**Background**

We sell inspection equipment by catalogue to harbour authorities, fish farms, water companies and dive teams. They need to look at walls, nets, moorings and tanks without sending a diver. We want a small tethered underwater ROV that one person can carry and launch. We expect to sell 300 a year. It is a mid-priced product: cost matters, but not ahead of staying dry.

**Goals**

- Work at 130 m in the sea, sealed to IP68.
- Swim at 1 m/s in still water with 75 m of tether out.
- Dive, climb and hold depth, and stand upright on the bottom.
- Trim for fresh water and for the sea.
- Show a colour picture ahead, focused from the surface, with at least 140° of tilt. Show a fixed view astern, heading and depth. Carry its own lights.
- Carry a 0.25 kg accessory, such as a gripper or sonar.
- Nose up to a flat wall without bringing windows or lights on to it.

**Constraints**

- Ready to dive, at most 4.5 kg.
- Pass a round 300 mm hatch, and be no longer than 550 mm, trailing tether aside.
- Our existing surface case supplies 48 V DC, 300 W continuously and 9.4 A for 3 s.
- Our existing tether is 8 mm thick, with an 8-way connector for power, video, CAN and a spare pair. Users haul the vehicle in by it; allow 200 N.
- Parts that wear in the water must be changeable without opening the dry electronics.
- Salt water, silt and knocks are normal.

We have general machining, sheet-metal, printing and assembly shops. Outside suppliers cover mouldings, castings, extrusions, rubber, welding, finishing, circuit boards and standard parts.

---

**What depth, speed and the hatch ask**

1. **Loads.** Sea water at 130 m presses with 1025 × 9.81 × 130 = 1.31 MPa. I size for 1.5 MPa. At 1 m/s, a frontal area of about 0.022 m² and a drag coefficient of 1 give 11 N. Skin friction on 75 m of tether adds about 5 N, so the drives need 16 N.

**Three small dry bodies**

2. **Hull and two pods.** One round housing that spans both thrusters would be about 200 mm across. At 200 mm long it displaces 6.3 litres and must weigh 6.3 kg to sink, against a limit of 4.5 kg. I use a 90 mm hull for cameras and boards, and two 56 mm pods, each with a lamp in front and a thruster behind. The pod axes lie 83 mm either side of the centre.

3. **Hull.** It is a 6061-T6 extrusion with a 2.3 mm wall. The thin-cylinder formula 2.42E(t/D)^2.5/[(1−ν²)^0.75(L/D−0.45√(t/D))] gives collapse at about 9 MPa for 194 mm of length. Internal ribs take the ports and blind screw threads. Each end has a 4 mm acrylic dome, stressed to 1.5 × 41/(2 × 4) = 7.7 MPa. Four M4 tie rods hold the domes on; water pressure seats them.

**Keeping water out of three turning shafts**

4. **Dry brushed motors.** Flooded brushless motors need no shaft seal, but their bearings and magnets run in silt and each needs a three-phase drive. A dry brushed motor needs two wires and one bridge. I estimate 11.6 N and 0.082 N m for each 50 mm propeller with its seals at 4,200 rpm. The 32 mm motor gives 0.12 N m continuously. It needs 33 V of back EMF plus 7 V across its winding, which leaves 8 V for the tether.

5. **Seal cartridge.** Two lip seals with oil between them sit in a push-in acrylic cartridge. Remove guard, propeller, nut and washer, and it slides out. The seals run on a 5 mm journal, larger than the M4 propeller thread, so their lips pass the thread without touching it.

6. **Thrust path.** Water pushes each shaft inward with 1.5 × 19.6 = 29 N, and a main propeller adds 12 N. A 624 bearing takes the 41 N between two E-clips; it bears about 70 N axially, a quarter of its static rating. A motor mount and two M2.5 screws pass the load to the tail cone.

7. **Opposite hands.** I estimate that buoyancy acts 16 mm above the weight, so righting torque reaches 39 N × 0.016 m = 0.63 N m. Two propellers of one hand would heel the vehicle by up to asin(0.164/0.63) = 15°. Opposite hands cancel. The port propeller's forward torque then tends to unscrew it, so each propeller jams against a thin nut.

**Holding depth**

8. **A vertical thruster.** A ballast tank giving 3.5 N needs 350 ml of room and a pump that works against 13 bar. A 45 mm propeller in the float needs one more motor. In a climb its jet leaves through the 10 mm gaps between hull and pods. Wider gaps would help it, but widen the vehicle.

9. **Float and ballast.** Rigid polyurethane foam sits on top, where it rights the vehicle. One screw holds it. Three brass plates trim for fresh water. The sea adds 4 litres × 0.025 kg/l, about 1 N; two more plates of 0.45 N nearly cancel it.

**Landing and touching walls**

10. **Skids and pipes.** HDPE loops lean out by 12°, and a bent 5052 plate joins them to the domes' retaining rings. A 470 mm PVC pipe is tied outside each skid as a fender. The pipes reach 30 mm (starboard) and 55 mm (port) ahead of the light domes.

**Seeing**

11. **Camera head.** The camera tilts about the dome's centre, so the window distorts the view alike at every angle. The cradle weighs about 50 g; 10 mm off balance it needs 5 mN m, and the servo gives 150 continuously. A second servo turns the lens through 140°, or 0.19 mm of focus. A monochrome camera looks astern.

12. **Lamps.** Two 24 V, 20 W halogens run in series on 48 V. LEDs give more light per watt but need a driver and a heat path. I accept the poorer efficiency.

**Power, cables and tether**

13. **Power.** At their limits the motors draw 1.4 + 1.4 + 0.7 A, the lamps 0.83 A and the rest about 0.6 A: 5 A, or 240 W. Current limits hold the short peak to 8.2 A. Every branch is fused.

14. **Cables.** Pod wires cross to the hull through sealed tubes. Service loops let each end of the hull come out with its boards or camera still plugged.

15. **Hauling.** A 1.2 mm wire runs beside the lead from the tether connector to an M4 eye screw on the hull. At 200 N the screw sees 200/8.8 = 23 MPa in shear.

**How 300 a year are made**

- **Hull and pod tubes:** extruded, because ribs and feet come free with the section; then turned, milled and hard anodised.
- **Rings, cones, mounts and shafts:** turned or milled; sealing bores need lead-in cones.
- **Domes and propellers:** moulded, because their curved shapes repeat. The light domes' threads and sealing bores are turned afterwards.
- **Float:** foamed in a shut mould, with draft on its hollows; the accessory's plain block will be foamed from the same mix.
- **Camera parts, guards and termination block:** machined from acetal, with no tooling. The gears are hobbed.
- **Skids:** routed from sheet. Skid plate and heat sink are laser cut and bent.
- **Bought:** motors, servos, cameras, lamps, seals, bearings, connectors and fasteners.

**Assembly and service**

1. Build the vertical drive on the bench and lower it through the hull's top.
2. Fit depth sensor, wire eye, termination and float stud from outside.
3. Build the pods, pass their plugs into the hull and screw them on.
4. Plug and insert the rear board set, then the camera head.
5. Fit domes, retaining rings and tie rods.
6. Push in the cartridges; fit washers, nuts, propellers and guards.
7. Fit skids, ballast, float, pipes and tether; trim in water.

**Check against the brief**

The model doesn't yet have the bow fender, coarser propellers, rerouted lead, foam block, shaft sleeves and lamp timing that this list asks for.

- **130 m, IP68:** to be tested. The seals are rated for 25 bar at 1 m/s, but run at up to 1.2 m/s; their maker must confirm 15 bar at that speed, or another seal is needed. The foam needs a pressure test too.
- **1 m/s:** to be tested. Static thrust is estimated at 23 N against 16 N of drag, but falls with speed. If it ends at the pitch speed of 3.15 m/s, 23 × (1 − 1/3.15) = 16 N is left: no reserve, so a coarser propeller has to be worked out.
- **Depth keeping:** to be tested. I estimate 6.5 N diving but only 3.5 N climbing, because that jet strikes the hull.
- **Standing upright:** to be tested on soft ground. It floats by 0.15 N, so the vertical thruster or a spare plate must hold it down.
- **Trim:** to be set in water; the ballast range covers fresh and salt.
- **Views and sensors:** tilt is met at 160°, but above about 69° up the float's bow hides the middle of the picture. With 79° down, 148° stays clear against 140°. The tether's lead crosses the rear view and must be led round it. Remote focus is met: the lens itself reaches from infinity to 3.6²/0.19 = 68 mm, and under water the dome's image of distant things lies within that, about 0.1 m ahead of the dome. Depth is met, with a 20 bar sensor for 13 bar. Heading is to be tested: the compass's error beside the motors has to be measured. Lighting range is to be tested, and lamps may burn only 60 s in air. Whenever the depth sensor reads no water, the processor must time the lamps, put them out before a dome can burn a hand, and let them cool before it lights them again; before release a test must set both times.
- **Accessory:** met only once its foam block is drawn. Removing the ballast frees about 1.5 N, but a dense 0.25 kg weighs up to 2.5 N in water and lacks 2.5 − 1.5 = 1 N of lift. For that a block of the float's foam, 130 × 50 × 22 mm, must come in the box. In fresh water it lifts 0.143 l × (1 − 0.22) kg/l × 9.81 = 1.1 N. It is tied to the accessory, so that lift and weight stay together, and cut down to trim.
- **Wall contact:** met when drifting in level, by 30 mm. Missed under a held push: above about 3 N the vehicle pitches over its low pipes until a lamp touches. Before release it needs a bow fender that meets the wall above the pod axes, as far ahead as the pipes; its drag, trim and place in the picture have to be worked out.
- **Mass:** met, 4.0 kg against 4.5 kg.
- **Hatch and length:** met; seen from ahead it fits a 255 mm circle (300 allowed), cut tie ends included, and it is 495 mm long over the pipes (550 allowed).
- **Supply:** met, 240 W of 300 W and 8.2 A peak of 9.4 A. Tether voltage drop is to be measured.
- **Hauling:** to be tested as a whole; the wire breaks at about 1 kN, but the tether's resin splice has yet to be worked out for 200 N.
- **Wear parts:** met for seals and propellers, but only on a dry vehicle, because each cartridge's bore leads inside; the vertical cartridge needs the float off first. Missed for the shafts, whose journals silt scores: they need hard sleeves that slide off too.
- **Silt and knocks:** to be tested, for seal life in grit and blows on the domes.
- **Cost:** not costed; suppliers' prices are still to be asked.

Two weak spots remain. There is no sacrificial anode, so the vehicle must be rinsed after salt water. That doesn't protect it in a dive: before release it needs an anode in bare contact with each housing. Five motor and lamp plugs on the power board are alike; the board's print is to name each header and a label on each lead to repeat the name, but a lead still fits the wrong header until their keys are made to differ.

design.py (build123d, millimetres) builds the pieces and their assembly, and ends with product, the parts list, where each made piece names the folder of its shop programs. Part 1 of 3:

FILE: design.py
"""Tethered micro ROV: a dry hull with two domes, two lamp and thruster pods, a vertical thruster, a float and loop skids."""
from math import acos, asin, atan2, cos, degrees, hypot, pi, radians, sin, sqrt, tan

from build123d import *


# Places along the vehicle (_X) count from the middle of the hull, heights (_Z) from its axis.
AXIS_HEIGHT = 106
EDGE, LEAD_IN, SLIP, PRESS = 0.3, 0.5, 0.05, 0.07
PITCH = {2: 0.4, 2.5: 0.45, 3: 0.5, 4: 0.7, 5: 0.8}
FINE = 1  # pitch of all large threads
GROOVES = {1.5: (2, 1.2), 2: (2.5, 1.6)}  # O-ring cord: width and depth of its room, 20% squeeze
COATED_SLIP = 0.15  # a spigot's play in a sealing bore, of which their anodising takes 0.1
SEAL_LEAD, PORT_LEAD_ANGLE = 1.2, 30  # the cone by which an O-ring enters its bore

# Hull
HULL_D, HULL_END = 90, 97
HULL_BORE, HULL_SEAL_BORE, RIB_END, RIB_R = 85.4, 86, 82, 1  # a ribbed extrusion, bored clear at both ends
TOP_RIB, TOP_BEAD, FEED_RIB, SCREW_RIB = (34, 34.5), (9, 32), (20, 38.5), (6, 36.5)  # width, and distance from the axis
SCREW_RIB_ANGLE, HULL_THREAD = 25, 5.8  # blind M3 threads
DECK_Z, DECK_X, LAND_Z = 44.2, (5, 55), 44.6  # flats for thruster and depth sensor, and for stud and strain wire
SENSOR_X, SENSOR_SPOT, PORT_THREAD = 72, 19, 10
RING_X, GRIP_GROOVE_X, GRIP_GROOVE_D = (88, 106), (99, 102), 84
RING_BORE, RING_RELIEF, RING_RELIEF_X = 73, 79, 103
RING_LIP_BORE, RING_LIP, RING_SCREW_Y, RING_SEAL_X = 62, 4, 34.5, 93.5
CLOCK_PIN_D, CLOCK_PIN_LENGTH, CLOCK_PIN_Y, CLOCK_PIN_Z = 2.5, 16, 8, 37  # a solid ISO 2338 m6 dowel
CLOCK_SEAT_D, CLOCK_HOLE_D, CLOCK_HOLE = 2.48, 3, 6.5  # tight in the ring; in the anodised hull it has 0.22 of play a side
DOME_R = 41
DOME_WALL, DOME_FLANGE, DOME_FLANGE_D, DOME_SEAL = 4, 4, 89.8, 83  # the seal lies outside the wall, which bears 8 MPa at 15 bar
DOME_GATE_FLAT = 0.4  # on the rim, so that the gate's stub stays clear of the retaining ring
RETAINER_D, RETAINER_BORE, RETAINER_X = 96, 83, (104, 114)
ROD_D, ROD_R, ROD_ANGLE, EAR_R = 4, 52, 38, 6
ROD_X, ROD_THREAD = (-122, 119), 15
LUG_W, LUG_Z, LUG_SCREW_Y, LUG_THREAD = 42, -55, 14, 8.2

# Pods
POD_Y, POD_D, POD_X, POD_SHOULDER_X = 83, 56, (-20, 95), 74
POD_BORE, POD_RELIEF, NOSE_BORE, NOSE_STEP_X, POD_CORE = 49, 53, 44, 71, 43  # bored from an extrusion's core, and relieved to float
NOSE_THREAD, NOSE_THREAD_X, NOSE_SEAL_D, NOSE_SEAL_X = 52, (81.1, 87), 50, 91
MOUTH_SEAL_X = 77.5  # the black O-ring keeps the thread dry, and the red one backs it up
MOUTH_SEAL_D, MOUTH_SPIGOT_X, LIGHT_THREAD_X, LIGHT_RELIEF_X, LIGHT_RELIEF_R = 52.6, 79.5, (80.3, 86.5), 88, 0.4
FOOT_WEB, FOOT_SEAT, FOOT_TOE = 20, 48, 4.5  # the screws' seats count from the hull's axis
FOOT_GAP_X, FOOT_END_X, POD_SCREW_X = (-8, 48), 71, (-14, 53, 67)  # the vertical thruster's jet passes between the two feet
FEED_X, FEED_D, FEED_BORE, FEED_LENGTH, FEED_COLLAR_D, FEED_COLLAR, FEED_SEAL = 60, 16, 11.5, 15, 19, 2, 5  # the plugs pass through it
COLLAR_D, COLLAR_X, LIGHT_D, LIGHT_TIP_X, LIGHT_TIP_R, LIGHT_WALL = 58, (POD_SHOULDER_X, 97), 55, 160, 13, 3.5
MOUTH_BAND_D, MOUTH_BAND_X = 59, 78.5
HOLDER_X, HOLDER_BORE, HOLDER_FLOOR, HOLDER_HOLE, SOCKET_SCREW_R = 76, 41.5, 3, 10, 11.5
HOLDER_RIM = 1.7  # it stays clear of the dome, whose mouth bears the water's 3.3 kN on the pod's shoulder with 13 MPa
HOLDER_RING_X, HOLDER_STEP_X, HOLDER_STEP_D = 78.2, 80.5, 39  # an O-ring's friction keeps it in while the lamp is pulled
CONE_X, CONE_D, CONE_FLANGE_X, GUARD_THREAD = (-40, -6), (21, 36), -26, 54
CONE_SEAL_X, CONE_THREAD, CONE_RELIEF_X, POD_THREAD_X = -16, 48, (-13.5, -11.5), (-12.5, -5)  # the seal stays outside the thread
CONE_HOLLOW_D, CONE_HOLLOW_X, SPANNER_R, SPANNER_HOLE = 35, -23.5, 22.5, 3
GUARD_D, GUARD_BORE, GUARD_X = 58, 52, -96
SLOT_X, SLOT_W, SLOT_R = (-66, -30), 10, 3.5
SLOT_ANGLES = [group + step for group in (0, 120, 240) for step in (-30, 0, 30)]

# Drive trains; places along one (_AT) count from the cartridge's dry end toward the propeller
SHAFT_D, SHAFT_THREAD = 4, 14.5  # M4 x 0.7 propeller thread
JOURNAL_D, JOURNAL_AT, JOURNAL_LEAD = 5, 20.3, 1.1  # the seals' lips clear the thread by 0.4 a side, and a cone leads them on to the journal
SHAFT_AT, SHAFT_GAP, SHAFT_FLAT, FLAT_LENGTH = (-16, 37), 1, 1.5, 7
BEARING_D, BEARING_W, BEARING_AT, WEB_HOLE = 13, 5, -7, 8  # a 624 bearing takes thrust and water pressure
CLIP_D, CLIP_T, CLIP_GROOVE = 3.2, 0.6, 0.7  # DIN 6799
COUPLING_D, COUPLING_LENGTH, SET_SCREWS = 10, 18, (4, 14)  # it stops against the inner clip
MOTOR_X, MOTOR_D, MOTOR_LENGTH, MOTOR_PILOT, MOTOR_SCREW_R = -2, 32, 57, 13, 12.5
ARMATURE = 0.6  # share of a motor's diameter
MOUNT_D, MOUNT_T, MOUNT_NOSE_D, MOUNT_BORE, MOUNT_SCREW_R, ACCESS_D = 45.5, 4, 16, 11, 20, 4
CARTRIDGE_D, CARTRIDGE_HEAD_D, CARTRIDGE_LENGTH, CARTRIDGE_X, CARTRIDGE_Z = 16, 17.5, 20, -34, 50
CARTRIDGE_SEAT, CARTRIDGE_HEAD_AT, CARTRIDGE_SEAL_AT = 6, 6.5, 2.5  # only its dry end fits the seat
SEAL_D, SEAL_W, SEAL_SEAT, SEAL_SEAT_BORE, CORE_WAIST, CORE_FLANGE, CORE_BORE = 10, 4, 2, 5.6, 7, 1.5, 5.1  # seat and core carry the seals' back-up rings
CORE_NOTCH_W, CORE_NOTCH_R = 2.4, 3.6  # oil goes in by one notch of the flanges and air comes out by the other
NUT_GAP, SPACER_T, JAM_NUT_T, WASHER_T, NUT_T = 1, 2, 2, 0.8, 3.2
LIFT_X = 30
LIFT_MOTOR_Z, LIFT_MOTOR_D, LIFT_SCREW_R = 20, 26, 11
LIFT_HOLE, LIFT_SEAL_Z, SKIRT_Z, NECK_D = 30, 38.5, 30, 21  # the whole unit is lowered through the hull's top rib
LIFT_FLANGE_D, LIFT_FLANGE_W, LIFT_FLANGE_T, FLANGE_SCREW_R = 48, 32, 3, 20
ADAPTER_D, ADAPTER_NOSE_D, LOCK_Z, LOCK_SEAT = 29, 15, 33, 6.5  # two set screws stand in pockets of its nose
SHIELD_D, SHIELD_LENGTH = 28, 32

# Propellers: a blade's rows are radius, half width and thickness along the shaft, at a diameter of 50.
BLADE = [(3, 2.6, 3.2), (6, 5, 2.8), (10, 7.5, 2.2), (15, 9.5, 1.8), (19, 9.3, 1.6), (22, 7.3, 1.4), (24, 4.4, 1.2), (24.9, 1.8, 1.1)]
PROP_D, PROP_PITCH, LIFT_PROP_D, LIFT_PROP_PITCH = 50, 45, 45, 30
BLADES, BLADE_EDGE, HUB_D, HUB_LENGTH, HUB_BORE_DEPTH = 3, 0.9, 10, 18, 15
INSERT_D, INSERT_TAPER, INSERT_LENGTH, INSERT_HEAD_D, INSERT_HEAD = 5.8, 2, 8, 8, 1  # the nut jams on its head, metal on metal

# Termination
BLOCK_X, BLOCK_W, BLOCK_Z, BLOCK_R, BLOCK_SCREW_PITCH = (-68, -38), 28, (43, 67.5), 3, (22, 19)
WELL_D, WELL_Z, WELL_SEAL = 15, 62.5, 18  # the plugs pass through it
LEAD_Z, LEAD_THREAD, LEAD_THREAD_DEPTH = 56, 12, 11  # M12 x 1 penetrator
EYE_X, EYE_LENGTH, EYE_THREAD = -77.5, 13, 7.3  # the strain wire pulls on the hull's top rib, clear of any seal
STUD_X = -19
STUD_D, STUD_FOOT_Z, STUD_THREAD, STUD_RELIEF, STUD_AF, STUD_FLATS, STUD_SOCKET = 8, 37, 8.8, 1.3, 7, 6, 10.5

# Float
FLOAT_Z, FLOAT_FOOT, FLOAT_TOP, FLOAT_EDGE_R, FLOAT_DRAFT = (39, 95), (250, 119), (244, 111), 4, 2
DUCT_D, NOTCH_W, NOTCH_Z = 55, 46, 52
POCKET_X, POCKET_D, POCKET_DEPTH = -71, 64, 14
KEYHOLE_X, KEYHOLE_W = (-98, -65, -41), (6, 22)
RECESS_D, RECESS_DEPTH, RIM_R = 18, 6, 1.2
THROAT_D, THROAT_Z = 49, (87, 90)  # the duct narrows round the blades
OUTLET_Y, OUTLET_Z, OUTLET_SLOPE = 52, 66, 28  # the outlets' roofs rise inward, to the duct's own section, and turn the jet down
CHANNEL_X, CHANNEL_W, CHANNEL_Z, TUNNEL_W, TUNNEL_Z = (-75, -36), 32, 72, 18, 65
SENSOR_ROOM_D, SENSOR_ROOM_Z, VENT_W, VENT_Y, VENT_Z = 22, 56, 8, 36, 50  # a cross channel opens it to still water

# Skids and pipes
SKID_X, SKID_Y = 9, 65
SKID_T, SKID_SPLAY = 9.53, 12
SKID_L, SKID_H, SKID_NOSE, SKID_TIP_R, RAIL_W = 298, 80, 66, 8, 11
WINDOW_END, WINDOW_R, UPRIGHT_AT, UPRIGHT_W, TIP_HOLE_AT, TIP_HOLE_D = 131, 3.5, 82, 28, 140, 4
SKID_SCREW_PITCH, SKID_SCREW_UP = 14, -5
PLATE_T, PLATE_BEND_R, TAB_END, PLATE_HOLE_D, PLATE_HOLE_PITCH = 3.04, 3.2, -12, 20, 32
BALLAST, BALLAST_SCREW_Y, BALLAST_LAYERS, CLINCH_D = (25.4, 76, 3.175), 28, (1, 2), 5.4  # aft and fore; each pair of screws takes up to four
PIPE_D, PIPE_WALL, PIPE_L = 21.3, 2.8, 470  # half-inch schedule 40 pipe
PIPE_X, PIPE_UP = {-1: -45, 1: -20}, -14
TIE_X, TIE_W, TIE_T = (-118, 124), 4.8, 1.2

# Camera head; its pieces count from the tilt axis
TILT_X, TILT_RANGE, FOCUS_RANGE = RING_X[1], 80, 70
CAMERA_W, CAMERA_DEPTH, CAMERA_SCREW, CAMERA_NOSE, HOLDER_D, LENS_D = 25, 14, 10, 5.5, 16, 14  # M12 x 0.5 board lens
CRADLE_X, CRADLE_Y, CRADLE_GAP, CRADLE_PLATE, CRADLE_Z, CHEEK_H = (-8, 8), (-21, 17), 26, 4, (-14, 22), 16
CRADLE_PLATE_W = 32  # it passes beside the tilt servo's gear as the camera looks up
PIVOT_D, PIVOT_LENGTH, KNURL_D, BUSH_D, DRIVE_PIN_D, DRIVE_PIN_R = 5, 6, 4, 7, 2.5, 5
PIVOT_PLAY = 0.1  # the bush closes by half of it as it is pressed in
BASE_X, BASE_Y, BASE_H, BASE_BAR, BASE_R = (-60.5, 7), (22.15, 26.5), 35, 5.5, 3.3
BASE_EAR_Y, BASE_EAR, WEB_Y, WEB_END_X, HORN_ACCESS_D = 38.5, 5, (9, 13.5), -29, 6.5
TILT_MODULE, TILT_TEETH, TILT_GEAR_W, BACKLASH = 1, 35, 4, 0.06
FOCUS_MODULE, PINION_TEETH, LENS_TEETH, FOCUS_GEAR_W, FOCUS_GEAR_X = 0.5, 32, 40, 3, 10.5
SPRING_BORE, SPRING_T, SPRING_FREE, SPRING_WAVES = 12.2, 0.1, 1.4, 3  # squeezed to 1, it loads the lens thread with 2.3 N
COVER_T, COVER_WALL, COVER_GAP = 9, 1.5, 0.7
SPLINE_D, SERVO_FLANGE = 4, 1.5
TILT_SERVO = dict(length=23, width=12, offset=5.5, holes=28, below=17, above=4.5, collar=8, spline=3.8)
FOCUS_SERVO = dict(length=20, width=8.4, offset=5, holes=24.5, below=14, above=3.5, collar=6.5, spline=2.8)

# Electronics
SINK_T, SINK_BEND_R, SINK_FLOOR_Z, SINK_FLOOR_W, SINK_WALL_Z, SINK_WALL_W = 3.04, 3.2, -14, 54, (-6, 14), 77
BOARD_T, BOARD_R, SHORT_POST, LONG_POST = 1.6, 2, 6, 18
POWER_X, POWER_W, CPU_X, CPU_W, POST_X, POST_Y = (-82, 8), 68, (-82, -30), 64, (-77, -34, 4), 23
REAR_DRAW, FRONT_DRAW = 120, 70  # how far board set and camera head stand out while they are plugged
PAD_X, PAD_Y = (-76, -14), (-7, 19)
STACK_AT, STACK_WAYS, COMPASS_AT = (-53.5, -22.5), 9, (-56, 28)
LED_BOARD_D, LED_BOARD_BORE, LED_POST_Y = 56, 19, 23
LINK_X, LINK_W, LINK_SCREW_Y = (-60.5, -31), 46, 18
MOTOR_PLUG, MOTOR_PLUG_X, MOTOR_PLUG_OUT = (5.5, 8, 24), 62, 13  # JST SM, mated; it lies across the pod, this far outboard
PLUG_SIZES = {"ZH": (1.5, 3, 3.5, 5.6), "PH": (2, 3.9, 4.5, 8), "XH": (2.5, 4.9, 5.8, 9.8), "VH": (3.96, 3.9, 8.5, 16.5)}  # JST pitch, ends, width, mated height
PLUGS = {  # board, series, ways, place on the board; all pin rows run across the vehicle
    "supply": ("power", "VH", 2, -7.5, -3), "port motor": ("power", "XH", 2, 3, 13.5), "starboard motor": ("power", "XH", 2, 3, -13.5),
    "lift motor": ("power", "XH", 2, -7, 20), "port lamp": ("power", "XH", 2, 3, 4.5), "starboard lamp": ("power", "XH", 2, 3, -4.5),
    "data": ("cpu", "ZH", 6, -42, -4.5), "accessory": ("cpu", "PH", 4, -42, 7.5), "head out": ("cpu", "PH", 6, -34, -11),
    "depth": ("cpu", "PH", 3, -34, 12), "rear camera": ("cpu", "ZH", 3, -78, 0), "led out": ("cpu", "PH", 2, -78, 12),
    "led in": ("led", "PH", 2, -14, 18), "head in": ("link", "PH", 6, -50, 6), "tilt servo": ("link", "PH", 3, -36, 11),
    "front camera": ("link", "ZH", 3, -36, 0), "focus servo": ("link", "PH", 3, -36, -18),
}

# Tether
CONNECTOR_AT, CONNECTOR_HEADING, CONNECTOR_D, PLUG_LENGTH, SOCKET_LENGTH = (-134, -100), -21, 18, 36, 52
CONNECTOR_BODY_D, SLEEVE_LENGTH, SLEEVE_FLUTES = 16, 26, 8
STRAIN_COLLAR_D, STRAIN_COLLAR_LENGTH, STRAIN_EAR_T, STRAIN_EAR_R, STRAIN_EAR_ROOT, STRAIN_EAR_CORNER = 19, 12, 3, 17.5, 2.5, 3
STRAIN_HOLE_D, STRAIN_HOLE_R = 3.5, 13  # the wire's breaking load of 1 kN gives 50 MPa in the ear
QUICK_LINK_SIZE, QUICK_LINK_WIRE, QUICK_LINK_SPLAY = (23, 9), 2.5, 12
FERRULE_LENGTH, WIRE_LOOP_R, WIRE_LOOP_LENGTH, WIRE_LOOP_SPLAY = 6, 4.7, 17, 20
SPLICE_AT, SPLICE_D, SPLICE_LENGTH, TAPE_LAPS, TAPE_SLANT = (-74, -176), 12, 68, 6, 15
LEAD_D, TETHER_D, BOOT_D, STRAIN_WIRE_D = 8, 8, 12, 1.2
LEAD_TIE_PLACE, LEAD_TIE_WAY, LEAD_TIE_W = (-160, -10, 20), (-0.6, -0.35, -1), 3.6

# Sizes that follow from the others
ROD_PLACES = [(sy * ROD_R * cos(radians(ROD_ANGLE)), sz * ROD_R * sin(radians(ROD_ANGLE))) for sz in (1, -1) for sy in (-1, 1)]
RETAINER_MID = sum(RETAINER_X) / 2
FEED_MID, FEED_FLOOR = (HULL_D + FEED_COLLAR) / 2, HULL_D / 2 + FEED_COLLAR + 0.2 - POD_Y
SCREW_RIB_ANGLES = [half + side * SCREW_RIB_ANGLE for half in (0, 180) for side in (-1, 1)]
FOOT_SCREWS = [(Vector(-POD_Y, 0, x), Vector(1, 0).rotate(Axis.Z, angle)) for angle in SCREW_RIB_ANGLES[:2] for x in POD_SCREW_X]
WELL_X = sum(BLOCK_X) / 2
HULL_FLATS = (DECK_Z, DECK_X), (BLOCK_Z[0], (BLOCK_X[0] - 0.5, BLOCK_X[1] + 0.5)), (LAND_Z, (EYE_X - EYE_LENGTH - 1, BLOCK_X[0]))
BLOCK_SCREWS = [(WELL_X + sx * BLOCK_SCREW_PITCH[0] / 2, sy * BLOCK_SCREW_PITCH[1] / 2) for sx in (-1, 1) for sy in (-1, 1)]
STRAIN_COLLAR_BORE = CONNECTOR_BODY_D + 2 * SLIP
STUD_TOP_Z = FLOAT_Z[1] - RECESS_DEPTH
SHAFT_LENGTH = SHAFT_AT[1] - SHAFT_AT[0]
CLIP_GROOVES = (BEARING_AT - SHAFT_AT[0] - CLIP_GROOVE + SLIP, BEARING_AT - SHAFT_AT[0] + BEARING_W - SLIP)
JOURNAL = (CLIP_GROOVES[1] + CLIP_GROOVE, JOURNAL_AT - SHAFT_AT[0])
COUPLING_AT = BEARING_AT - CLIP_T - COUPLING_LENGTH
MOTOR_AT, LIFT_MOTOR_AT = CARTRIDGE_X - MOTOR_X, LIFT_MOTOR_Z - CARTRIDGE_Z
CORE_LENGTH = CARTRIDGE_LENGTH - SEAL_SEAT - 2 * SEAL_W
NUT_AT = CARTRIDGE_LENGTH + SPACER_T + NUT_GAP
HUB_AT = NUT_AT + JAM_NUT_T + INSERT_HEAD
TILT_SERVO_Z = TILT_SERVO["offset"]
TILT_SERVO_X = -sqrt((TILT_MODULE * TILT_TEETH) ** 2 - TILT_SERVO_Z ** 2)
FOCUS_Y = FOCUS_SERVO["offset"]
FOCUS_Z = sqrt((FOCUS_MODULE * (PINION_TEETH + LENS_TEETH) / 2) ** 2 - FOCUS_Y ** 2)
KNURL_LENGTH = -CRADLE_Y[0] - CRADLE_GAP / 2
CAMERA_FACE_X = CRADLE_X[1] - CRADLE_PLATE
LINK_SCREW_X = BASE_X[0] + BASE_BAR / 2
POWER_Z = SINK_FLOOR_Z + SHORT_POST
CPU_Z = POWER_Z + BOARD_T + LONG_POST
ARM_X = (SKID_X - UPRIGHT_AT, SKID_X + UPRIGHT_AT)
SKID_UP, SKID_OUT = Vector(0, 1).rotate(Axis.Z, SKID_SPLAY), Vector(1, 0).rotate(Axis.Z, SKID_SPLAY)
SKID_HEIGHT = (SKID_H * SKID_UP.Y + SKID_T * SKID_OUT.Y) / 2
SKID_INSIDE = Vector(SKID_Y, SKID_HEIGHT - AXIS_HEIGHT - LUG_Z) - SKID_OUT * SKID_T / 2
KNEE = SKID_INSIDE - SKID_UP * (SKID_INSIDE.Y / SKID_UP.Y)
TAB_TIP = SKID_INSIDE + SKID_UP * TAB_END

UPRIGHT = (Align.CENTER, Align.CENTER, Align.MIN)
X, Y, Z = Vector(1, 0, 0), Vector(0, 1, 0), Vector(0, 0, 1)


# Features

def half_section(*corners):
    """The sketch of a turned piece; a corner is diameter, z and, if it has one, its chamfer."""
    with BuildSketch(Plane.XZ) as section:
        Polygon(*[(c[0] / 2, c[1]) for c in corners], align=None)
        for d, z, size in (c for c in corners if len(c) > 2):
            chamfer(section.vertices().sort_by_distance((d / 2, z))[0], size)
    return section.sketch


def barrel(d, z0, z1, mode=Mode.ADD):
    with Locations((0, 0, z0)):
        Cylinder(d / 2, z1 - z0, align=UPRIGHT, mode=mode)


def slab(x, y, z, mode=Mode.ADD):
    """A box; each size is a span, or a width about zero."""
    spans = [s if isinstance(s, tuple) else (-s / 2, s / 2) for s in (x, y, z)]
    with Locations(tuple(sum(s) / 2 for s in spans)):
        Box(*[abs(b - a) for a, b in spans], mode=mode)


def patch(x, y, radius=0, mode=Mode.ADD):
    """A rectangle in a sketch, sized like a slab."""
    spans = [s if isinstance(s, tuple) else (-s / 2, s / 2) for s in (x, y)]
    sizes = [abs(b - a) for a, b in spans]
    with Locations(tuple(sum(s) / 2 for s in spans)):
        if radius:
            RectangleRounded(*sizes, radius, mode=mode)
        else:
            Rectangle(*sizes, mode=mode)


def hexagon(af, z0, z1, mode=Mode.ADD):
    with BuildSketch(Plane.XY.offset(z0)) as outline:
        RegularPolygon(af / 2, 6, major_radius=False)
    extrude(outline.sketch, z1 - z0, mode=mode)


def hole(at, way, d, depth):
    with Locations(Plane(at, z_dir=way)):
        Cylinder(d / 2, depth, align=UPRIGHT, mode=Mode.SUBTRACT)


def tapped(at, way, d, depth):
    """A blind thread, and its tap drill two pitches deeper."""
    pitch = PITCH.get(d, FINE)
    hole(at, way, d, depth)
    hole(at, way, d - pitch, depth + 2 * pitch)


def countersunk(at, way, d, depth):
    """The seat of an ISO 10642 screw."""
    hole(at, way, d + 0.4, depth)
    with Locations(Plane(at, z_dir=way)):
        Cone(1.12 * d, d / 2, 0.62 * d, align=UPRIGHT, mode=Mode.SUBTRACT)


def groove(d0, d1, z0, z1):
    revolve(half_section((d0, z0), (d1, z0), (d1, z1), (d0, z1)), Axis.Z, mode=Mode.SUBTRACT)


def seal_groove(bore, z, cord):
    """The groove in a spigot whose O-ring seals in this bore."""
    width, depth = GROOVES[cord]
    groove(bore - 2 * depth, bore + 1, z - width / 2, z + width / 2)


def face_groove(ring, face, way, cord):
    """The groove for an O-ring of this bore, in a face that looks up (1) or down (-1)."""
    width, depth = GROOVES[cord]
    groove(ring + cord - width, ring + cord + width, face - way * depth, face + way)


def seal_port(throat, out, d, depth, rise):
    """A sealing bore from its throat inward, and the cone that leads into it from outside."""
    hole(throat, -out, d, depth)
    with Locations(Plane(throat, z_dir=out)):
        Cone(d / 2, d / 2 + rise * tan(radians(PORT_LEAD_ANGLE)), rise, align=UPRIGHT, mode=Mode.SUBTRACT)


def hull_throat(d):
    """Where a port's lead-in ends, so that it is whole all round the curved mouth."""
    return sqrt(HULL_D ** 2 - d ** 2) / 2 - SEAL_LEAD


def corners_at(sketch, *places):
    return [sketch.vertices().sort_by_distance(tuple(p))[0] for p in places]


def gear_outline(module, teeth):
    """Involute teeth of 20 degrees, the first on +x."""
    pitch_r, pressure = module * teeth / 2, radians(20)
    base, root, tip = pitch_r * cos(pressure), pitch_r - 1.25 * module, pitch_r + module

    def half_tooth(r):
        roll = acos(min(base / r, 1))
        return (pi * module / 2 - BACKLASH) / (2 * pitch_r) + tan(pressure) - pressure - tan(roll) + roll

    def polar(r, angle):
        return r * cos(angle), r * sin(angle)

    radii, step = [root + (tip - root) * k / 5 for k in range(6)], 2 * pi / teeth
    edges = []
    for middle in (k * step for k in range(teeth)):
        rising, falling = ([polar(r, middle + side * half_tooth(r)) for r in radii] for side in (-1, 1))
        edges += [Edge.make_spline([Vector(p) for p in rising]), Edge.make_three_point_arc(rising[-1], polar(tip, middle), falling[-1]),
                  Edge.make_spline([Vector(p) for p in falling[::-1]]),
                  Edge.make_three_point_arc(falling[0], polar(root, middle + step / 2), polar(root, middle + step - half_tooth(root)))]
    return Face(Wire(edges))


# Hull; round pieces lie along their own z, with y up

def hull_section(d):
    """The extrusion: its ribs take every port and blind thread."""
    with BuildSketch() as bore:
        Circle(HULL_BORE / 2)
        for (width, reach), angles in ((TOP_RIB, [90]), (TOP_BEAD, [90]), (FEED_RIB, [0, 180]), (SCREW_RIB, SCREW_RIB_ANGLES)):
            with Locations(*[Rot(0, 0, angle) for angle in angles]):
                patch((reach, HULL_D), width, mode=Mode.SUBTRACT)
        fillet(bore.vertices(), RIB_R)
    with BuildSketch() as section:
        Circle(d / 2)
        add(bore.sketch, mode=Mode.SUBTRACT)
    return section.sketch


def make_hull_tube():
    with BuildPart() as tube:
        extrude(Plane.XY.offset(-HULL_END) * hull_section(HULL_D), 2 * HULL_END)
        for side in (-1, 1):
            revolve(half_section((0, side * RIB_END), (HULL_SEAL_BORE, side * RIB_END), (HULL_SEAL_BORE, side * (HULL_END - SEAL_LEAD)),
                                 (HULL_SEAL_BORE + 1, side * HULL_END), (0, side * HULL_END)), Axis.Z, mode=Mode.SUBTRACT)
        chamfer(tube.edges().filter_by(GeomType.CIRCLE).group_by(SortBy.RADIUS)[-1], EDGE)
        for z, span in HULL_FLATS:
            slab(HULL_D, (z, HULL_D), span, Mode.SUBTRACT)
        hole((0, DECK_Z, SENSOR_X), Y, SENSOR_SPOT, 5)
        hole((0, LAND_Z, STUD_X), Y, STUD_D + 1, 5)
        seal_port((0, hull_throat(LIFT_HOLE), LIFT_X), Y, LIFT_HOLE, 15, 5)
        for x, d in ((SENSOR_X, PORT_THREAD), (WELL_X, WELL_D)):
            hole((0, 0, x), Y, d, HULL_D)
        tapped((0, LAND_Z, STUD_X), -Y, 5, STUD_THREAD)
        tapped((0, LAND_Z, EYE_X), -Y, 4, EYE_THREAD)
        for x, y in BLOCK_SCREWS:
            tapped((y, BLOCK_Z[0], x), -Y, 3, HULL_THREAD)
        for side in (-1, 1):
            tapped((0, DECK_Z, LIFT_X + side * FLANGE_SCREW_R), -Y, 3, HULL_THREAD)
            seal_port((side * hull_throat(FEED_D), 0, FEED_X), X * side, FEED_D, 7, 3)
            hole((side * CLOCK_PIN_Y, CLOCK_PIN_Z, side * RIB_END), Z * -side, CLOCK_HOLE_D, CLOCK_HOLE)
        for out in (X.rotate(Axis.Z, angle) for angle in SCREW_RIB_ANGLES):
            for x in POD_SCREW_X:
                tapped(out * HULL_D / 2 + Z * x, -out, 3, HULL_THREAD)
    return tube.part


def make_hull_ring():
    (inner, outer), spigot = RING_X, HULL_SEAL_BORE - COATED_SLIP
    with BuildPart() as ring:
        revolve(half_section((RING_LIP_BORE, inner, EDGE), (spigot, inner, LEAD_IN), (spigot, HULL_END), (HULL_D, HULL_END, EDGE), (HULL_D, outer, EDGE),
                             (RING_BORE, outer, EDGE), (RING_BORE, RING_RELIEF_X), (RING_RELIEF, RING_RELIEF_X),
                             (RING_RELIEF, inner + RING_LIP), (RING_LIP_BORE, inner + RING_LIP)), Axis.Z)
        seal_groove(HULL_SEAL_BORE, RING_SEAL_X, 2)
        face_groove(DOME_SEAL, outer, 1, 2)
        groove(GRIP_GROOVE_D, HULL_D + 1, *GRIP_GROOVE_X)  # fingertips or two levers draw it out by this
        for y in (-RING_SCREW_Y, RING_SCREW_Y):
            hole((y, 0, inner), Z, 3, RING_LIP)
        hole((CLOCK_PIN_Y, CLOCK_PIN_Z, inner), Z, CLOCK_SEAT_D, RING_LIP)
    return ring.part


def make_camera_dome():
    with BuildPart() as dome:
        with BuildSketch(Plane.XZ):
            Circle(DOME_R)
            Polygon((0, 0), (DOME_FLANGE_D / 2 - 0.1, 0), (DOME_FLANGE_D / 2, DOME_FLANGE), (0, DOME_FLANGE), align=None)
            Circle(DOME_R - DOME_WALL, mode=Mode.SUBTRACT)
            patch((0, HULL_D), (0, HULL_D), mode=Mode.INTERSECT)
        revolve(axis=Axis.Z)
        flat = DOME_FLANGE_D / 2 - DOME_GATE_FLAT
        with BuildSketch(Plane.XZ):
            Polygon((flat - 0.05, 0), (HULL_D, 0), (HULL_D, DOME_FLANGE), (flat, DOME_FLANGE), align=None)
        extrude(amount=DOME_R, both=True, mode=Mode.SUBTRACT)
    return dome.part


def make_retaining_ring():
    with BuildPart() as ring:
        with BuildSketch(Plane.XY.offset(RETAINER_X[0])) as outline:
            Circle(RETAINER_D / 2)
            for angle in (-ROD_ANGLE, ROD_ANGLE):
                SlotCenterToCenter(2 * ROD_R, 2 * EAR_R, rotation=angle)
            patch(LUG_W, (LUG_Z, 0), 2)
            fillet([v for v in outline.vertices() if abs(hypot(v.X, v.Y) - RETAINER_D / 2) < 0.01 and abs(v.Y) > 1], 3.5)
        extrude(amount=RETAINER_X[1] - RETAINER_X[0])
        barrel(RETAINER_BORE, *RETAINER_X, Mode.SUBTRACT)
        seat = RING_X[1] + DOME_FLANGE
        revolve(half_section((0, RETAINER_X[0]), (HULL_D + 0.2 + 2 * EDGE, RETAINER_X[0]), (HULL_D + 0.2, RETAINER_X[0] + EDGE), (HULL_D + 0.2, seat), (0, seat)),
                Axis.Z, mode=Mode.SUBTRACT)
        with Locations(*[(y, z, RETAINER_X[1]) for y, z in ROD_PLACES]):
            Hole(4.5 / 2)
        for y in (-LUG_SCREW_Y, LUG_SCREW_Y):
            tapped((y, LUG_Z, RETAINER_MID), Y, 4, LUG_THREAD)
    return ring.part


def make_tie_rod():
    with BuildPart() as rod:
        barrel(ROD_D, *ROD_X)
        chamfer(rod.edges().filter_by(GeomType.CIRCLE), LEAD_IN)
    return rod.part


def make_feed_tube():
    end, collar, spigot = FEED_LENGTH / 2, FEED_COLLAR / 2, FEED_D - COATED_SLIP
    with BuildPart() as tube:
        revolve(half_section((FEED_BORE, -end, LEAD_IN), (spigot, -end, LEAD_IN), (spigot, -collar), (FEED_COLLAR_D, -collar, EDGE),
                             (FEED_COLLAR_D, collar, EDGE), (spigot, collar), (spigot, end, LEAD_IN), (FEED_BORE, end, LEAD_IN)), Axis.Z)
        for z in (-FEED_SEAL, FEED_SEAL):
            seal_groove(FEED_D, z, 1.5)
    return tube.part


def make_termination_block():
    """It counts from the middle of its well."""
    foot, top = BLOCK_Z
    with BuildPart() as block:
        with BuildSketch(Plane.XY.offset(foot)):
            RectangleRounded(BLOCK_X[1] - BLOCK_X[0], BLOCK_W, BLOCK_R)
            with GridLocations(*BLOCK_SCREW_PITCH, 2, 2):
                Circle(3.4 / 2, mode=Mode.SUBTRACT)
        extrude(amount=top - foot)
        barrel(WELL_D, foot, WELL_Z, Mode.SUBTRACT)
        face_groove(WELL_SEAL, foot, -1, 1.5)
        barrel(PORT_THREAD, WELL_Z, top, Mode.SUBTRACT)
        hole((BLOCK_X[0] - WELL_X, 0, LEAD_Z), X, LEAD_THREAD, LEAD_THREAD_DEPTH)
    return block.part


def make_float_stud():
    with BuildPart() as stud:
        revolve(half_section((0, STUD_FOOT_Z), (5, STUD_FOOT_Z, LEAD_IN), (5, LAND_Z), (STUD_D, LAND_Z, EDGE), (STUD_D, STUD_TOP_Z, LEAD_IN), (0, STUD_TOP_Z)), Axis.Z)
        groove(3.9, 6, LAND_Z - STUD_RELIEF, LAND_Z)
        tapped((0, 0, STUD_TOP_Z), -Z, 5, STUD_SOCKET)
        for side in (-1, 1):
            slab(STUD_D, (side * STUD_AF / 2, side * STUD_D), (STUD_TOP_Z - STUD_FLATS, STUD_TOP_Z), Mode.SUBTRACT)
    return stud.part


def make_strain_collar():
    """It bears on the tether socket's shoulder, and its ear lies in the plane of the pull."""
    with BuildPart() as collar:
        with BuildSketch() as outline:
            Circle(STRAIN_COLLAR_D / 2)
            patch((0, STRAIN_EAR_R), STRAIN_EAR_T)
            fillet(corners_at(outline, *[(STRAIN_COLLAR_D / 2, side * STRAIN_EAR_T / 2) for side in (-1, 1)]), STRAIN_EAR_ROOT)
        extrude(amount=STRAIN_COLLAR_LENGTH)
        chamfer(collar.edges().filter_by(Axis.Y).group_by(Axis.X)[-1], STRAIN_EAR_CORNER)
        Hole(STRAIN_COLLAR_BORE / 2)
        chamfer(collar.edges().filter_by(GeomType.CIRCLE).filter_by(lambda edge: edge.is_closed), 0.1)
        hole((STRAIN_HOLE_R, -STRAIN_EAR_T, STRAIN_COLLAR_LENGTH / 2), Y, STRAIN_HOLE_D, 2 * STRAIN_EAR_T)
    return collar.part


# Pods; the hull lies toward a pod's own -x

def pod_section():
    """The extrusion: tube, web and a foot that lies on the hull, with a flat seat for each row of screws."""
    hull, angle = Vector(-POD_Y, 0), radians(SCREW_RIB_ANGLE)
    heel, toe = (hull + Vector(r, FOOT_TOE).rotate(Axis.Z, SCREW_RIB_ANGLE) for r in (HULL_D / 2 - 1, FOOT_SEAT))
    ankle = hull + Vector((FOOT_SEAT - FOOT_WEB / 2 * sin(angle)) / cos(angle), FOOT_WEB / 2)
    with BuildSketch() as section:
        Polygon(hull, (0, 0), (0, FOOT_WEB / 2), ankle, toe, heel, align=None)
        mirror(about=Plane.XZ)
        Circle(POD_D / 2)
        Circle(POD_CORE / 2, mode=Mode.SUBTRACT)
        with Locations(hull):
            Circle(HULL_D / 2, mode=Mode.SUBTRACT)
        for corner, radius in ((heel, 0.8), (toe, 0.8), (ankle, 3), (Vector(-POD_D / 2, FOOT_WEB / 2), 2)):
            fillet(corners_at(section, corner, (corner.X, -corner.Y)), radius)
    return section.sketch


def make_pod_tube():
    (tail, nose), (thread_start, thread_end) = POD_X, POD_THREAD_X
    with BuildPart() as tube:
        extrude(Plane.XY.offset(tail) * pod_section(), POD_SHOULDER_X - tail, dir=Z)
        for span in (FOOT_GAP_X, (FOOT_END_X, nose)):
            slab((-POD_Y, -POD_D / 2), HULL_D, span, Mode.SUBTRACT)
        revolve(half_section((POD_CORE, POD_SHOULDER_X), (MOUTH_SEAL_D - COATED_SLIP, POD_SHOULDER_X), (MOUTH_SEAL_D - COATED_SLIP, MOUTH_SPIGOT_X - EDGE),
                             (NOSE_THREAD, MOUTH_SPIGOT_X), (NOSE_THREAD, NOSE_THREAD_X[1], 0.7),
                             (NOSE_SEAL_D - COATED_SLIP, NOSE_THREAD_X[1]), (NOSE_SEAL_D - COATED_SLIP, nose, LEAD_IN), (POD_CORE, nose)), Axis.Z)
        revolve(half_section((0, tail), (POD_BORE + 1, tail), (POD_BORE, tail + SEAL_LEAD), (POD_BORE, thread_start - LEAD_IN), (CONE_THREAD, thread_start),
                             (CONE_THREAD, thread_end), (POD_RELIEF, thread_end), (POD_RELIEF, NOSE_STEP_X), (NOSE_BORE, NOSE_STEP_X),
                             (NOSE_BORE, nose - SEAL_LEAD), (NOSE_BORE + 0.8, nose), (0, nose)), Axis.Z, mode=Mode.SUBTRACT)
        groove(NOSE_THREAD - 1.5, NOSE_THREAD + 1, MOUTH_SPIGOT_X, NOSE_THREAD_X[0])
        seal_groove(MOUTH_SEAL_D, MOUTH_SEAL_X, 1.5)
        seal_groove(NOSE_SEAL_D, NOSE_SEAL_X, 1.5)
        hole((FEED_FLOOR, 0, FEED_X), -X, FEED_COLLAR_D + 0.5, 10)
        seal_port((FEED_FLOOR + SEAL_LEAD, 0, FEED_X), -X, FEED_D, 15, 5)
        for at, out in FOOT_SCREWS:
            hole(at, out, 3.4, FOOT_SEAT + 1)
    return tube.part


def train_seats(nose_d, mouth, cartridge, way):
    """The corners of a bore that takes a motor mount's nose, the bearing and the cartridge, from its dry mouth outward."""
    step, web = BEARING_AT + 0.2, BEARING_AT + BEARING_W
    corners = [(nose_d, step), (BEARING_D, step, EDGE), (BEARING_D, web), (WEB_HOLE, web), (WEB_HOLE, 0), (CARTRIDGE_D, 0),
               (CARTRIDGE_D, CARTRIDGE_SEAT - SEAL_LEAD), (CARTRIDGE_D + 0.8, CARTRIDGE_SEAT)]
    return [(nose_d, mouth, LEAD_IN), *[(d, cartridge + way * at, *edge) for d, at, *edge in corners]]


def make_tail_cone():
    (tip, face), spigot = CONE_X, POD_BORE - COATED_SLIP
    with BuildPart() as cone:
        revolve(half_section((CONE_D[0], tip), (CONE_D[1], CONE_FLANGE_X), (GUARD_THREAD, CONE_FLANGE_X, 0.7), (GUARD_THREAD, POD_X[0], EDGE),
                             (spigot, POD_X[0]), (spigot, CONE_RELIEF_X[0] - LEAD_IN), (CONE_THREAD, CONE_RELIEF_X[0]), (CONE_THREAD, face, 0.7),
                             (CONE_HOLLOW_D, face, EDGE), (CONE_HOLLOW_D, CONE_HOLLOW_X), *train_seats(MOUNT_NOSE_D, CONE_HOLLOW_X, CARTRIDGE_X, -1)), Axis.Z)
        groove(CONE_THREAD - 1.5, CONE_THREAD + 0.1, *CONE_RELIEF_X)
        seal_groove(POD_BORE, CONE_SEAL_X, 2)
        for side in (-1, 1):
            hole((0, side * SPANNER_R, CONE_FLANGE_X), Z, SPANNER_HOLE, SPANNER_HOLE)
            tapped((side * MOUNT_SCREW_R, 0, face), -Z, 2.5, 5)
    return cone.part


def nosed_mount(motor, d, nose_d, screw_r, screw):
    """A motor's flange, with a nose that houses the coupling and holds the bearing in; it counts from the cartridge's dry end."""
    seat = motor + MOUNT_T
    with BuildPart() as mount:
        revolve(half_section((MOTOR_PILOT, motor, EDGE), (d, motor, EDGE), (d, seat, EDGE), (nose_d - SLIP, seat), (nose_d - SLIP, BEARING_AT, LEAD_IN),
                             (MOUNT_BORE, BEARING_AT), (MOUNT_BORE, motor + 3), (MOTOR_PILOT, motor + 3)), Axis.Z)
        for side in (-1, 1):
            countersunk((0, side * screw_r, seat), -Z, screw, MOUNT_T)
        hole((0, 0, COUPLING_AT + SET_SCREWS[0]), X, ACCESS_D, nose_d)
    return mount.part


def make_motor_mount():
    with BuildPart() as mount:
        add(nosed_mount(MOTOR_AT, MOUNT_D, MOUNT_NOSE_D, MOTOR_SCREW_R, 3))
        for side in (-1, 1):
            hole((side * MOUNT_SCREW_R, 0, MOTOR_AT), Z, 2.9, MOUNT_T)
    return mount.part


def make_guard():
    mouth, relief = POD_X[0], (CONE_FLANGE_X - 2.5, CONE_FLANGE_X - 0.5)
    with BuildPart() as guard:
        revolve(half_section((GUARD_BORE, GUARD_X, LEAD_IN), (GUARD_D, GUARD_X, 1), (GUARD_D, mouth, LEAD_IN), (GUARD_THREAD, mouth),
                             (GUARD_THREAD, relief[0]), (GUARD_BORE, relief[0])), Axis.Z)
        groove(GUARD_BORE, GUARD_THREAD + 0.4, *relief)
        for angle in SLOT_ANGLES:
            with BuildSketch(Plane((0, 0, 0), x_dir=Z, z_dir=X.rotate(Axis.Z, angle))):
                patch(SLOT_X, SLOT_W, SLOT_R)
            extrude(amount=GUARD_D, mode=Mode.SUBTRACT)
    return guard.part


def ogive(wall):
    """Half of the light dome's bullet shape, this far under its skin."""
    start, r, run = COLLAR_X[1], LIGHT_D / 2, LIGHT_TIP_X - LIGHT_TIP_R - COLLAR_X[1] + 3
    flank = (r ** 2 + run ** 2 - LIGHT_TIP_R ** 2) / (2 * (r - LIGHT_TIP_R))
    centre, tip = Vector(r - flank, start - 3), Vector(0, LIGHT_TIP_X - wall)
    foot = Vector(centre.X + sqrt((flank - wall) ** 2 - 3 ** 2), start)
    blend = centre + Vector(flank - r, run).normalized() * (flank - wall)
    with BuildSketch(Plane.XZ) as half:
        with BuildLine():
            RadiusArc(foot, blend, wall - flank)
            RadiusArc(blend, tip, wall - LIGHT_TIP_R)
            Polyline(tip, (0, start), foot)
        make_face()
    return half.sketch


def light_dome_moulding(facing=0):
    mouth, shoulder = COLLAR_X[0] - facing, COLLAR_X[1]
    with BuildPart() as dome:
        revolve(half_section((0, mouth), (MOUTH_BAND_D, mouth), (MOUTH_BAND_D - 0.2, MOUTH_BAND_X), (COLLAR_D, MOUTH_BAND_X), (COLLAR_D - 0.8, shoulder),
                             (LIGHT_D - 1, shoulder + 2), (0, shoulder + 2)), Axis.Z)
        revolve(ogive(0), Axis.Z)
        revolve(ogive(LIGHT_WALL), Axis.Z, mode=Mode.SUBTRACT)
        revolve(half_section((0, mouth), (NOSE_THREAD, mouth), (NOSE_SEAL_D, NOSE_THREAD_X[0]), (NOSE_SEAL_D - 0.7, shoulder), (0, shoulder)), Axis.Z, mode=Mode.SUBTRACT)
    return dome.part


def make_light_dome():
    (mouth, shoulder), (thread_start, thread_end), relief = COLLAR_X, LIGHT_THREAD_X, NOSE_THREAD + 0.4
    with BuildPart() as dome:
        add(light_dome_moulding())
        revolve(half_section((0, mouth), (MOUTH_SEAL_D + 0.6, mouth), (MOUTH_SEAL_D, mouth + SEAL_LEAD), (MOUTH_SEAL_D, thread_start - EDGE), (NOSE_THREAD, thread_start),
                             (NOSE_THREAD, thread_end - 0.4), (relief, thread_end), (relief, LIGHT_RELIEF_X), (NOSE_SEAL_D + 0.8, LIGHT_RELIEF_X),
                             (NOSE_SEAL_D, LIGHT_RELIEF_X + SEAL_LEAD), (NOSE_SEAL_D, shoulder), (0, shoulder)), Axis.Z, mode=Mode.SUBTRACT)
        fillet(dome.edges().filter_by(GeomType.CIRCLE).sort_by_distance((0, relief / 2, LIGHT_RELIEF_X))[0], LIGHT_RELIEF_R)
    return dome.part


def make_lamp_holder():
    floor, rim, front = HOLDER_X + HOLDER_FLOOR, NOSE_SEAL_D - 0.4, POD_X[1] + HOLDER_RIM
    with BuildPart() as holder:
        revolve(half_section((HOLDER_HOLE, HOLDER_X), (NOSE_BORE - 2 * SLIP, HOLDER_X, LEAD_IN), (NOSE_BORE - 2 * SLIP, POD_X[1]), (rim, POD_X[1]), (rim, front),
                             (HOLDER_BORE, front, EDGE), (HOLDER_BORE, HOLDER_STEP_X), (HOLDER_STEP_D, HOLDER_STEP_X), (HOLDER_STEP_D, floor), (HOLDER_HOLE, floor)), Axis.Z)
        seal_groove(NOSE_BORE, HOLDER_RING_X, 1.5)
        for x in (-SOCKET_SCREW_R, SOCKET_SCREW_R):
            hole((x, 0, HOLDER_X), Z, 2, HOLDER_FLOOR)
    return holder.part


# Drive trains; shafts and cartridges count from their dry end

def shaft_blank(grinding=0):
    """Bearing seat, seal journal and threaded end; the first two are larger by what is ground off them."""
    (step, end), seat, journal = JOURNAL, SHAFT_D + grinding, JOURNAL_D + grinding
    with BuildPart() as blank:
        revolve(half_section((0, 0), (seat, 0, LEAD_IN + grinding / 2), (seat, step), (journal, step), (journal, end - grinding * JOURNAL_LEAD), (SHAFT_D, end + JOURNAL_LEAD),
                             (SHAFT_D, SHAFT_LENGTH, LEAD_IN), (0, SHAFT_LENGTH)), Axis.Z)
    return blank.part


def make_propeller_shaft():
    with BuildPart() as shaft:
        add(shaft_blank())
        slab((SHAFT_FLAT, SHAFT_D), SHAFT_D, (0, FLAT_LENGTH), Mode.SUBTRACT)
        for z in CLIP_GROOVES:
            groove(CLIP_D, SHAFT_D + 1, z, z + CLIP_GROOVE)
    return shaft.part


def make_coupling():
    with BuildPart() as coupling:
        barrel(COUPLING_D, 0, COUPLING_LENGTH)
        barrel(SHAFT_D + 0.02, 0, COUPLING_LENGTH, Mode.SUBTRACT)
        chamfer(coupling.edges().filter_by(GeomType.CIRCLE), EDGE)
        for at in SET_SCREWS:
            hole((0, 0, at), X, 3, COUPLING_D)
    return coupling.part


def make_cartridge_body():
    spigot = CARTRIDGE_D - 2 * SLIP
    with BuildPart() as body:
        revolve(half_section((SEAL_SEAT_BORE, 0), (spigot, 0, LEAD_IN), (spigot, CARTRIDGE_HEAD_AT), (CARTRIDGE_HEAD_D, CARTRIDGE_HEAD_AT, EDGE),
                             (CARTRIDGE_HEAD_D, CARTRIDGE_LENGTH, EDGE), (SEAL_D, CARTRIDGE_LENGTH, EDGE), (SEAL_D, SEAL_SEAT), (SEAL_SEAT_BORE, SEAL_SEAT)), Axis.Z)
        seal_groove(CARTRIDGE_D, CARTRIDGE_SEAL_AT, 1.5)
    return body.part


def make_cartridge_core():
    with BuildPart() as core:
        barrel(SEAL_D - SLIP, 0, CORE_LENGTH)
        chamfer(core.edges().filter_by(GeomType.CIRCLE), EDGE)
        barrel(CORE_BORE, 0, CORE_LENGTH, Mode.SUBTRACT)
        groove(CORE_WAIST, SEAL_D, CORE_FLANGE, CORE_LENGTH - CORE_FLANGE)  # oil room
        hole((0, 0, CORE_LENGTH / 2), -Y, 1, SEAL_D)  # pinhole that feeds the shaft from below
        for side in (-1, 1):
            slab((side * CORE_NOTCH_R, side * SEAL_D), CORE_NOTCH_W, (0, CORE_LENGTH), Mode.SUBTRACT)
    return core.part


def blades(diameter, pitch):
    """A negative pitch is left-handed."""
    size, sections = diameter / PROP_D, []
    for r, half, thick in BLADE:
        rise = pitch / (2 * pi) * half / r
        with BuildSketch(Plane((r * size, 0, HUB_LENGTH / 2), x_dir=Y, z_dir=X)) as section:
            with BuildLine():
                for side in (-1, 1):
                    ThreePointArc((-half * size, side * BLADE_EDGE / 2 - rise), (0, side * thick / 2), (half * size, side * BLADE_EDGE / 2 + rise))
                    Line((side * half * size, side * rise - BLADE_EDGE / 2), (side * half * size, side * rise + BLADE_EDGE / 2))
            make_face()
        sections.append(section.sketch)
    with BuildPart() as ring:
        blade = loft(sections, mode=Mode.PRIVATE)
        with PolarLocations(0, BLADES, start_angle=180 / BLADES):
            add(blade)
    return ring.part


def hub(taper=0):
    with BuildPart() as boss:
        revolve(half_section((0, 0), (HUB_D + taper, 0, 1), (HUB_D - taper, HUB_LENGTH, 1.5), (0, HUB_LENGTH)), Axis.Z)
    return boss.part

def hub_hollow(depth=HUB_BORE_DEPTH):
    """The insert's tapered hole, and room for the shaft's end."""
    with BuildPart() as hollow:
        with BuildSketch():
            Circle(INSERT_D / 2)
        extrude(amount=depth, taper=INSERT_TAPER)
    return hollow.part


def propeller(diameter, pitch):
    with BuildPart() as prop:
        add(hub())
        add(blades(diameter, pitch))
        add(hub_hollow(), mode=Mode.SUBTRACT)
    return prop.part


def make_port_propeller():
    return propeller(PROP_D, PROP_PITCH)


def make_starboard_propeller():
    return propeller(PROP_D, -PROP_PITCH)


def make_lift_propeller():
    return propeller(LIFT_PROP_D, LIFT_PROP_PITCH)


def make_lift_mount():
    spigot, top = LIFT_HOLE - COATED_SLIP, DECK_Z + LIFT_FLANGE_T
    with BuildPart() as mount:
        revolve(half_section((NECK_D, CARTRIDGE_Z + CARTRIDGE_SEAT), (LIFT_HOLE, top), (LIFT_FLANGE_D, top, EDGE), (LIFT_FLANGE_D, DECK_Z, EDGE),
                             (spigot, DECK_Z), (spigot, SKIRT_Z, LEAD_IN), *train_seats(ADAPTER_NOSE_D, SKIRT_Z, CARTRIDGE_Z, 1)), Axis.Z)
        seal_groove(LIFT_HOLE, LIFT_SEAL_Z, 2)
        for side in (-1, 1):
            slab(LIFT_FLANGE_D, (side * LIFT_FLANGE_W / 2, side * LIFT_FLANGE_D), (DECK_Z, top), Mode.SUBTRACT)
            hole((side * FLANGE_SCREW_R, 0, DECK_Z), Z, 3.4, LIFT_FLANGE_T)
            hole((0, 0, LOCK_Z), Y * side, 3, LIFT_HOLE)
    return mount.part


def make_lift_adapter():
    with BuildPart() as adapter:
        add(nosed_mount(LIFT_MOTOR_AT, ADAPTER_D, ADAPTER_NOSE_D, LIFT_SCREW_R, 2))
        for side in (-1, 1):
            hole((0, side * LOCK_SEAT, LOCK_Z - CARTRIDGE_Z), Y * side, 3.2, 2)
    return adapter.part


def make_motor_shield():
    with BuildPart() as shield:
        revolve(half_section((LIFT_MOTOR_D + 0.1, 0), (SHIELD_D, 0), (SHIELD_D, SHIELD_LENGTH), (LIFT_MOTOR_D + 0.1, SHIELD_LENGTH, EDGE)), Axis.Z)
    return shield.part


# Float

def float_skin():
    with BuildPart() as skin:
        for z, (length, width) in zip(FLOAT_Z, (FLOAT_FOOT, FLOAT_TOP)):
            with BuildSketch(Plane.XY.offset(z)):
                Ellipse(length / 2, width / 2)
        loft(ruled=True)
        fillet(skin.faces().sort_by(Axis.Z)[-1].edges(), FLOAT_EDGE_R)
    return skin.part


def float_top_hollows():
    """Duct, screw recess, accessory pocket and its keyhole."""
    top = FLOAT_Z[1] + 1
    with BuildPart() as hollows:
        for x, d, floor in ((LIFT_X, DUCT_D, THROAT_Z[1]), (STUD_X, RECESS_D, STUD_TOP_Z), (POCKET_X, POCKET_D, FLOAT_Z[1] - POCKET_DEPTH), (STUD_X, STUD_D + 2.2, CHANNEL_Z)):
            with BuildSketch(Plane((x, 0, top), z_dir=-Z)):
                Circle(d / 2)
            extrude(amount=top - floor, taper=FLOAT_DRAFT)
        slab(*FLOAT_FOOT, (FLOAT_Z[1], top))
        fillet([edge for edge in hollows.edges() if edge.is_closed and abs(edge.center().Z - FLOAT_Z[1]) < 0.01], RIM_R)
        with Locations((LIFT_X, 0, THROAT_Z[0])):
            Cone(THROAT_D / 2, DUCT_D / 2 - (top - THROAT_Z[1]) * tan(radians(FLOAT_DRAFT)), THROAT_Z[1] - THROAT_Z[0], align=UPRIGHT)
        for span, width in (((KEYHOLE_X[0], WELL_X), KEYHOLE_W[0]), (KEYHOLE_X[1:], KEYHOLE_W[1])):
            with BuildSketch(Plane.XY.offset(TUNNEL_Z)):
                patch(span, width, width / 3)
            extrude(amount=FLOAT_Z[1] - POCKET_DEPTH + 1 - TUNNEL_Z, taper=-FLOAT_DRAFT)
    return hollows.part


def float_under_hollows():
    """Jet outlets, saddle, and rooms for the termination, the lead and the depth sensor with its vent."""
    foot = FLOAT_Z[0] - 1
    crest = OUTLET_Y - (OUTLET_Z - NOTCH_Z) / tan(radians(OUTLET_SLOPE))
    duct_foot = THROAT_D + 2 * (THROAT_Z[0] - foot) * tan(radians(FLOAT_DRAFT))
    with BuildPart() as hollows:
        with BuildSketch(Plane((LIFT_X, 0, foot))):
            Rectangle(NOTCH_W, 2 * POD_Y)
        extrude(amount=OUTLET_Z - foot, taper=FLOAT_DRAFT)
        with BuildSketch(Plane.YZ.offset(LIFT_X)):
            Polygon((crest, OUTLET_Z), (OUTLET_Y, NOTCH_Z), (POD_Y, NOTCH_Z), (POD_Y, OUTLET_Z), align=None)
            mirror(about=Plane.YZ)
        extrude(amount=NOTCH_W, both=True, mode=Mode.SUBTRACT)
        Cylinder(HULL_D / 2, FLOAT_FOOT[0], rotation=(0, 90, 0))
        with Locations(*[(side * (RETAINER_X[0] + 13), 0, 0) for side in (-1, 1)]):
            Cylinder(RETAINER_D / 2 + 1, 30, rotation=(0, 90, 0))
        for span, width, roof in ((CHANNEL_X, CHANNEL_W, CHANNEL_Z), ((-FLOAT_FOOT[0], BLOCK_X[0]), TUNNEL_W, TUNNEL_Z),
                                  ((SENSOR_X - VENT_W / 2, SENSOR_X + VENT_W / 2), 2 * VENT_Y, VENT_Z)):
            with BuildSketch(Plane.XY.offset(foot)):
                patch(span, width, 3)
            extrude(amount=roof - foot, taper=FLOAT_DRAFT)
        for x, d, roof in ((LIFT_X, duct_foot, THROAT_Z[0]), (SENSOR_X, SENSOR_ROOM_D, SENSOR_ROOM_Z), (STUD_X, STUD_D + 4, CHANNEL_Z)):
            with BuildSketch(Plane((x, 0, foot))):
                Circle(d / 2)
            extrude(amount=roof - foot, taper=FLOAT_DRAFT)
    return hollows.part


def make_float():
    with BuildPart() as block:
        add(float_skin())
        add(float_top_hollows(), mode=Mode.SUBTRACT)
        add(float_under_hollows(), mode=Mode.SUBTRACT)
    return block.part


# Skid set

def skid_loop(inset):
    """The pointed oval of a skid, this far inside its edge."""
    r, flat = (SKID_NOSE ** 2 + (SKID_H / 2) ** 2) / SKID_H, SKID_L / 2 - SKID_NOSE
    half, tip = SKID_H / 2 - inset, flat + sqrt((r - inset) ** 2 - (r - SKID_H / 2) ** 2)
    with BuildSketch() as loop:
        with BuildLine():
            for side in (-1, 1):
                RadiusArc((-side * tip, 0), (-side * flat, side * half), r - inset)
                Line((-side * flat, side * half), (side * flat, side * half))
                RadiusArc((side * flat, side * half), (side * tip, 0), r - inset)
        make_face()
    return loop.sketch


def skid_outline():
    with BuildSketch() as windows:
        add(skid_loop(RAIL_W))
        Rectangle(2 * WINDOW_END, SKID_H, mode=Mode.INTERSECT)
        with GridLocations(2 * UPRIGHT_AT, 0, 2, 1):
            Rectangle(UPRIGHT_W, SKID_H, mode=Mode.SUBTRACT)
        fillet(windows.vertices(), WINDOW_R)
    with BuildSketch() as outline:
        add(skid_loop(0))
        fillet(corners_at(outline, (-SKID_L, 0), (SKID_L, 0)), SKID_TIP_R)
        add(windows.sketch, mode=Mode.SUBTRACT)
    return outline.sketch


SKID_SCREWS = [(at + step, SKID_SCREW_UP) for at in (-UPRIGHT_AT, UPRIGHT_AT) for step in (-SKID_SCREW_PITCH / 2, SKID_SCREW_PITCH / 2)]
LUG_SCREWS = [(x, y) for x in (-RETAINER_MID, RETAINER_MID) for y in (-LUG_SCREW_Y, LUG_SCREW_Y)]
BALLAST_SCREWS = [(x, y) for x in ARM_X for y in (-BALLAST_SCREW_Y, BALLAST_SCREW_Y)]
DRAIN_HOLES = [(SKID_X + k * PLATE_HOLE_PITCH, 0) for k in (-1.5, -0.5, 0.5, 1.5)]


def make_skid():
    with BuildPart() as skid:
        extrude(skid_outline(), SKID_T / 2, both=True)
        with Locations(*SKID_SCREWS):
            Hole(4.5 / 2)
        with GridLocations(2 * TIP_HOLE_AT, 0, 2, 1):
            Hole(TIP_HOLE_D / 2)
    return skid.part


def skid_plate_plan(reach):
    """Spine and two cross arms, with their holes."""
    with BuildSketch() as plan:
        patch(2 * RETAINER_X[1] + 4, LUG_W, 4)
        for x in ARM_X:
            patch((x - UPRIGHT_W / 2, x + UPRIGHT_W / 2), 2 * reach)
        fillet(corners_at(plan, *[(x + dx * UPRIGHT_W / 2, dy * LUG_W / 2) for x in ARM_X for dx in (-1, 1) for dy in (-1, 1)]), 5)
        for places, d in ((LUG_SCREWS, 4.5), (BALLAST_SCREWS, CLINCH_D), (DRAIN_HOLES, PLATE_HOLE_D)):
            with Locations(*places):
                Circle(d / 2, mode=Mode.SUBTRACT)
    return plan.sketch
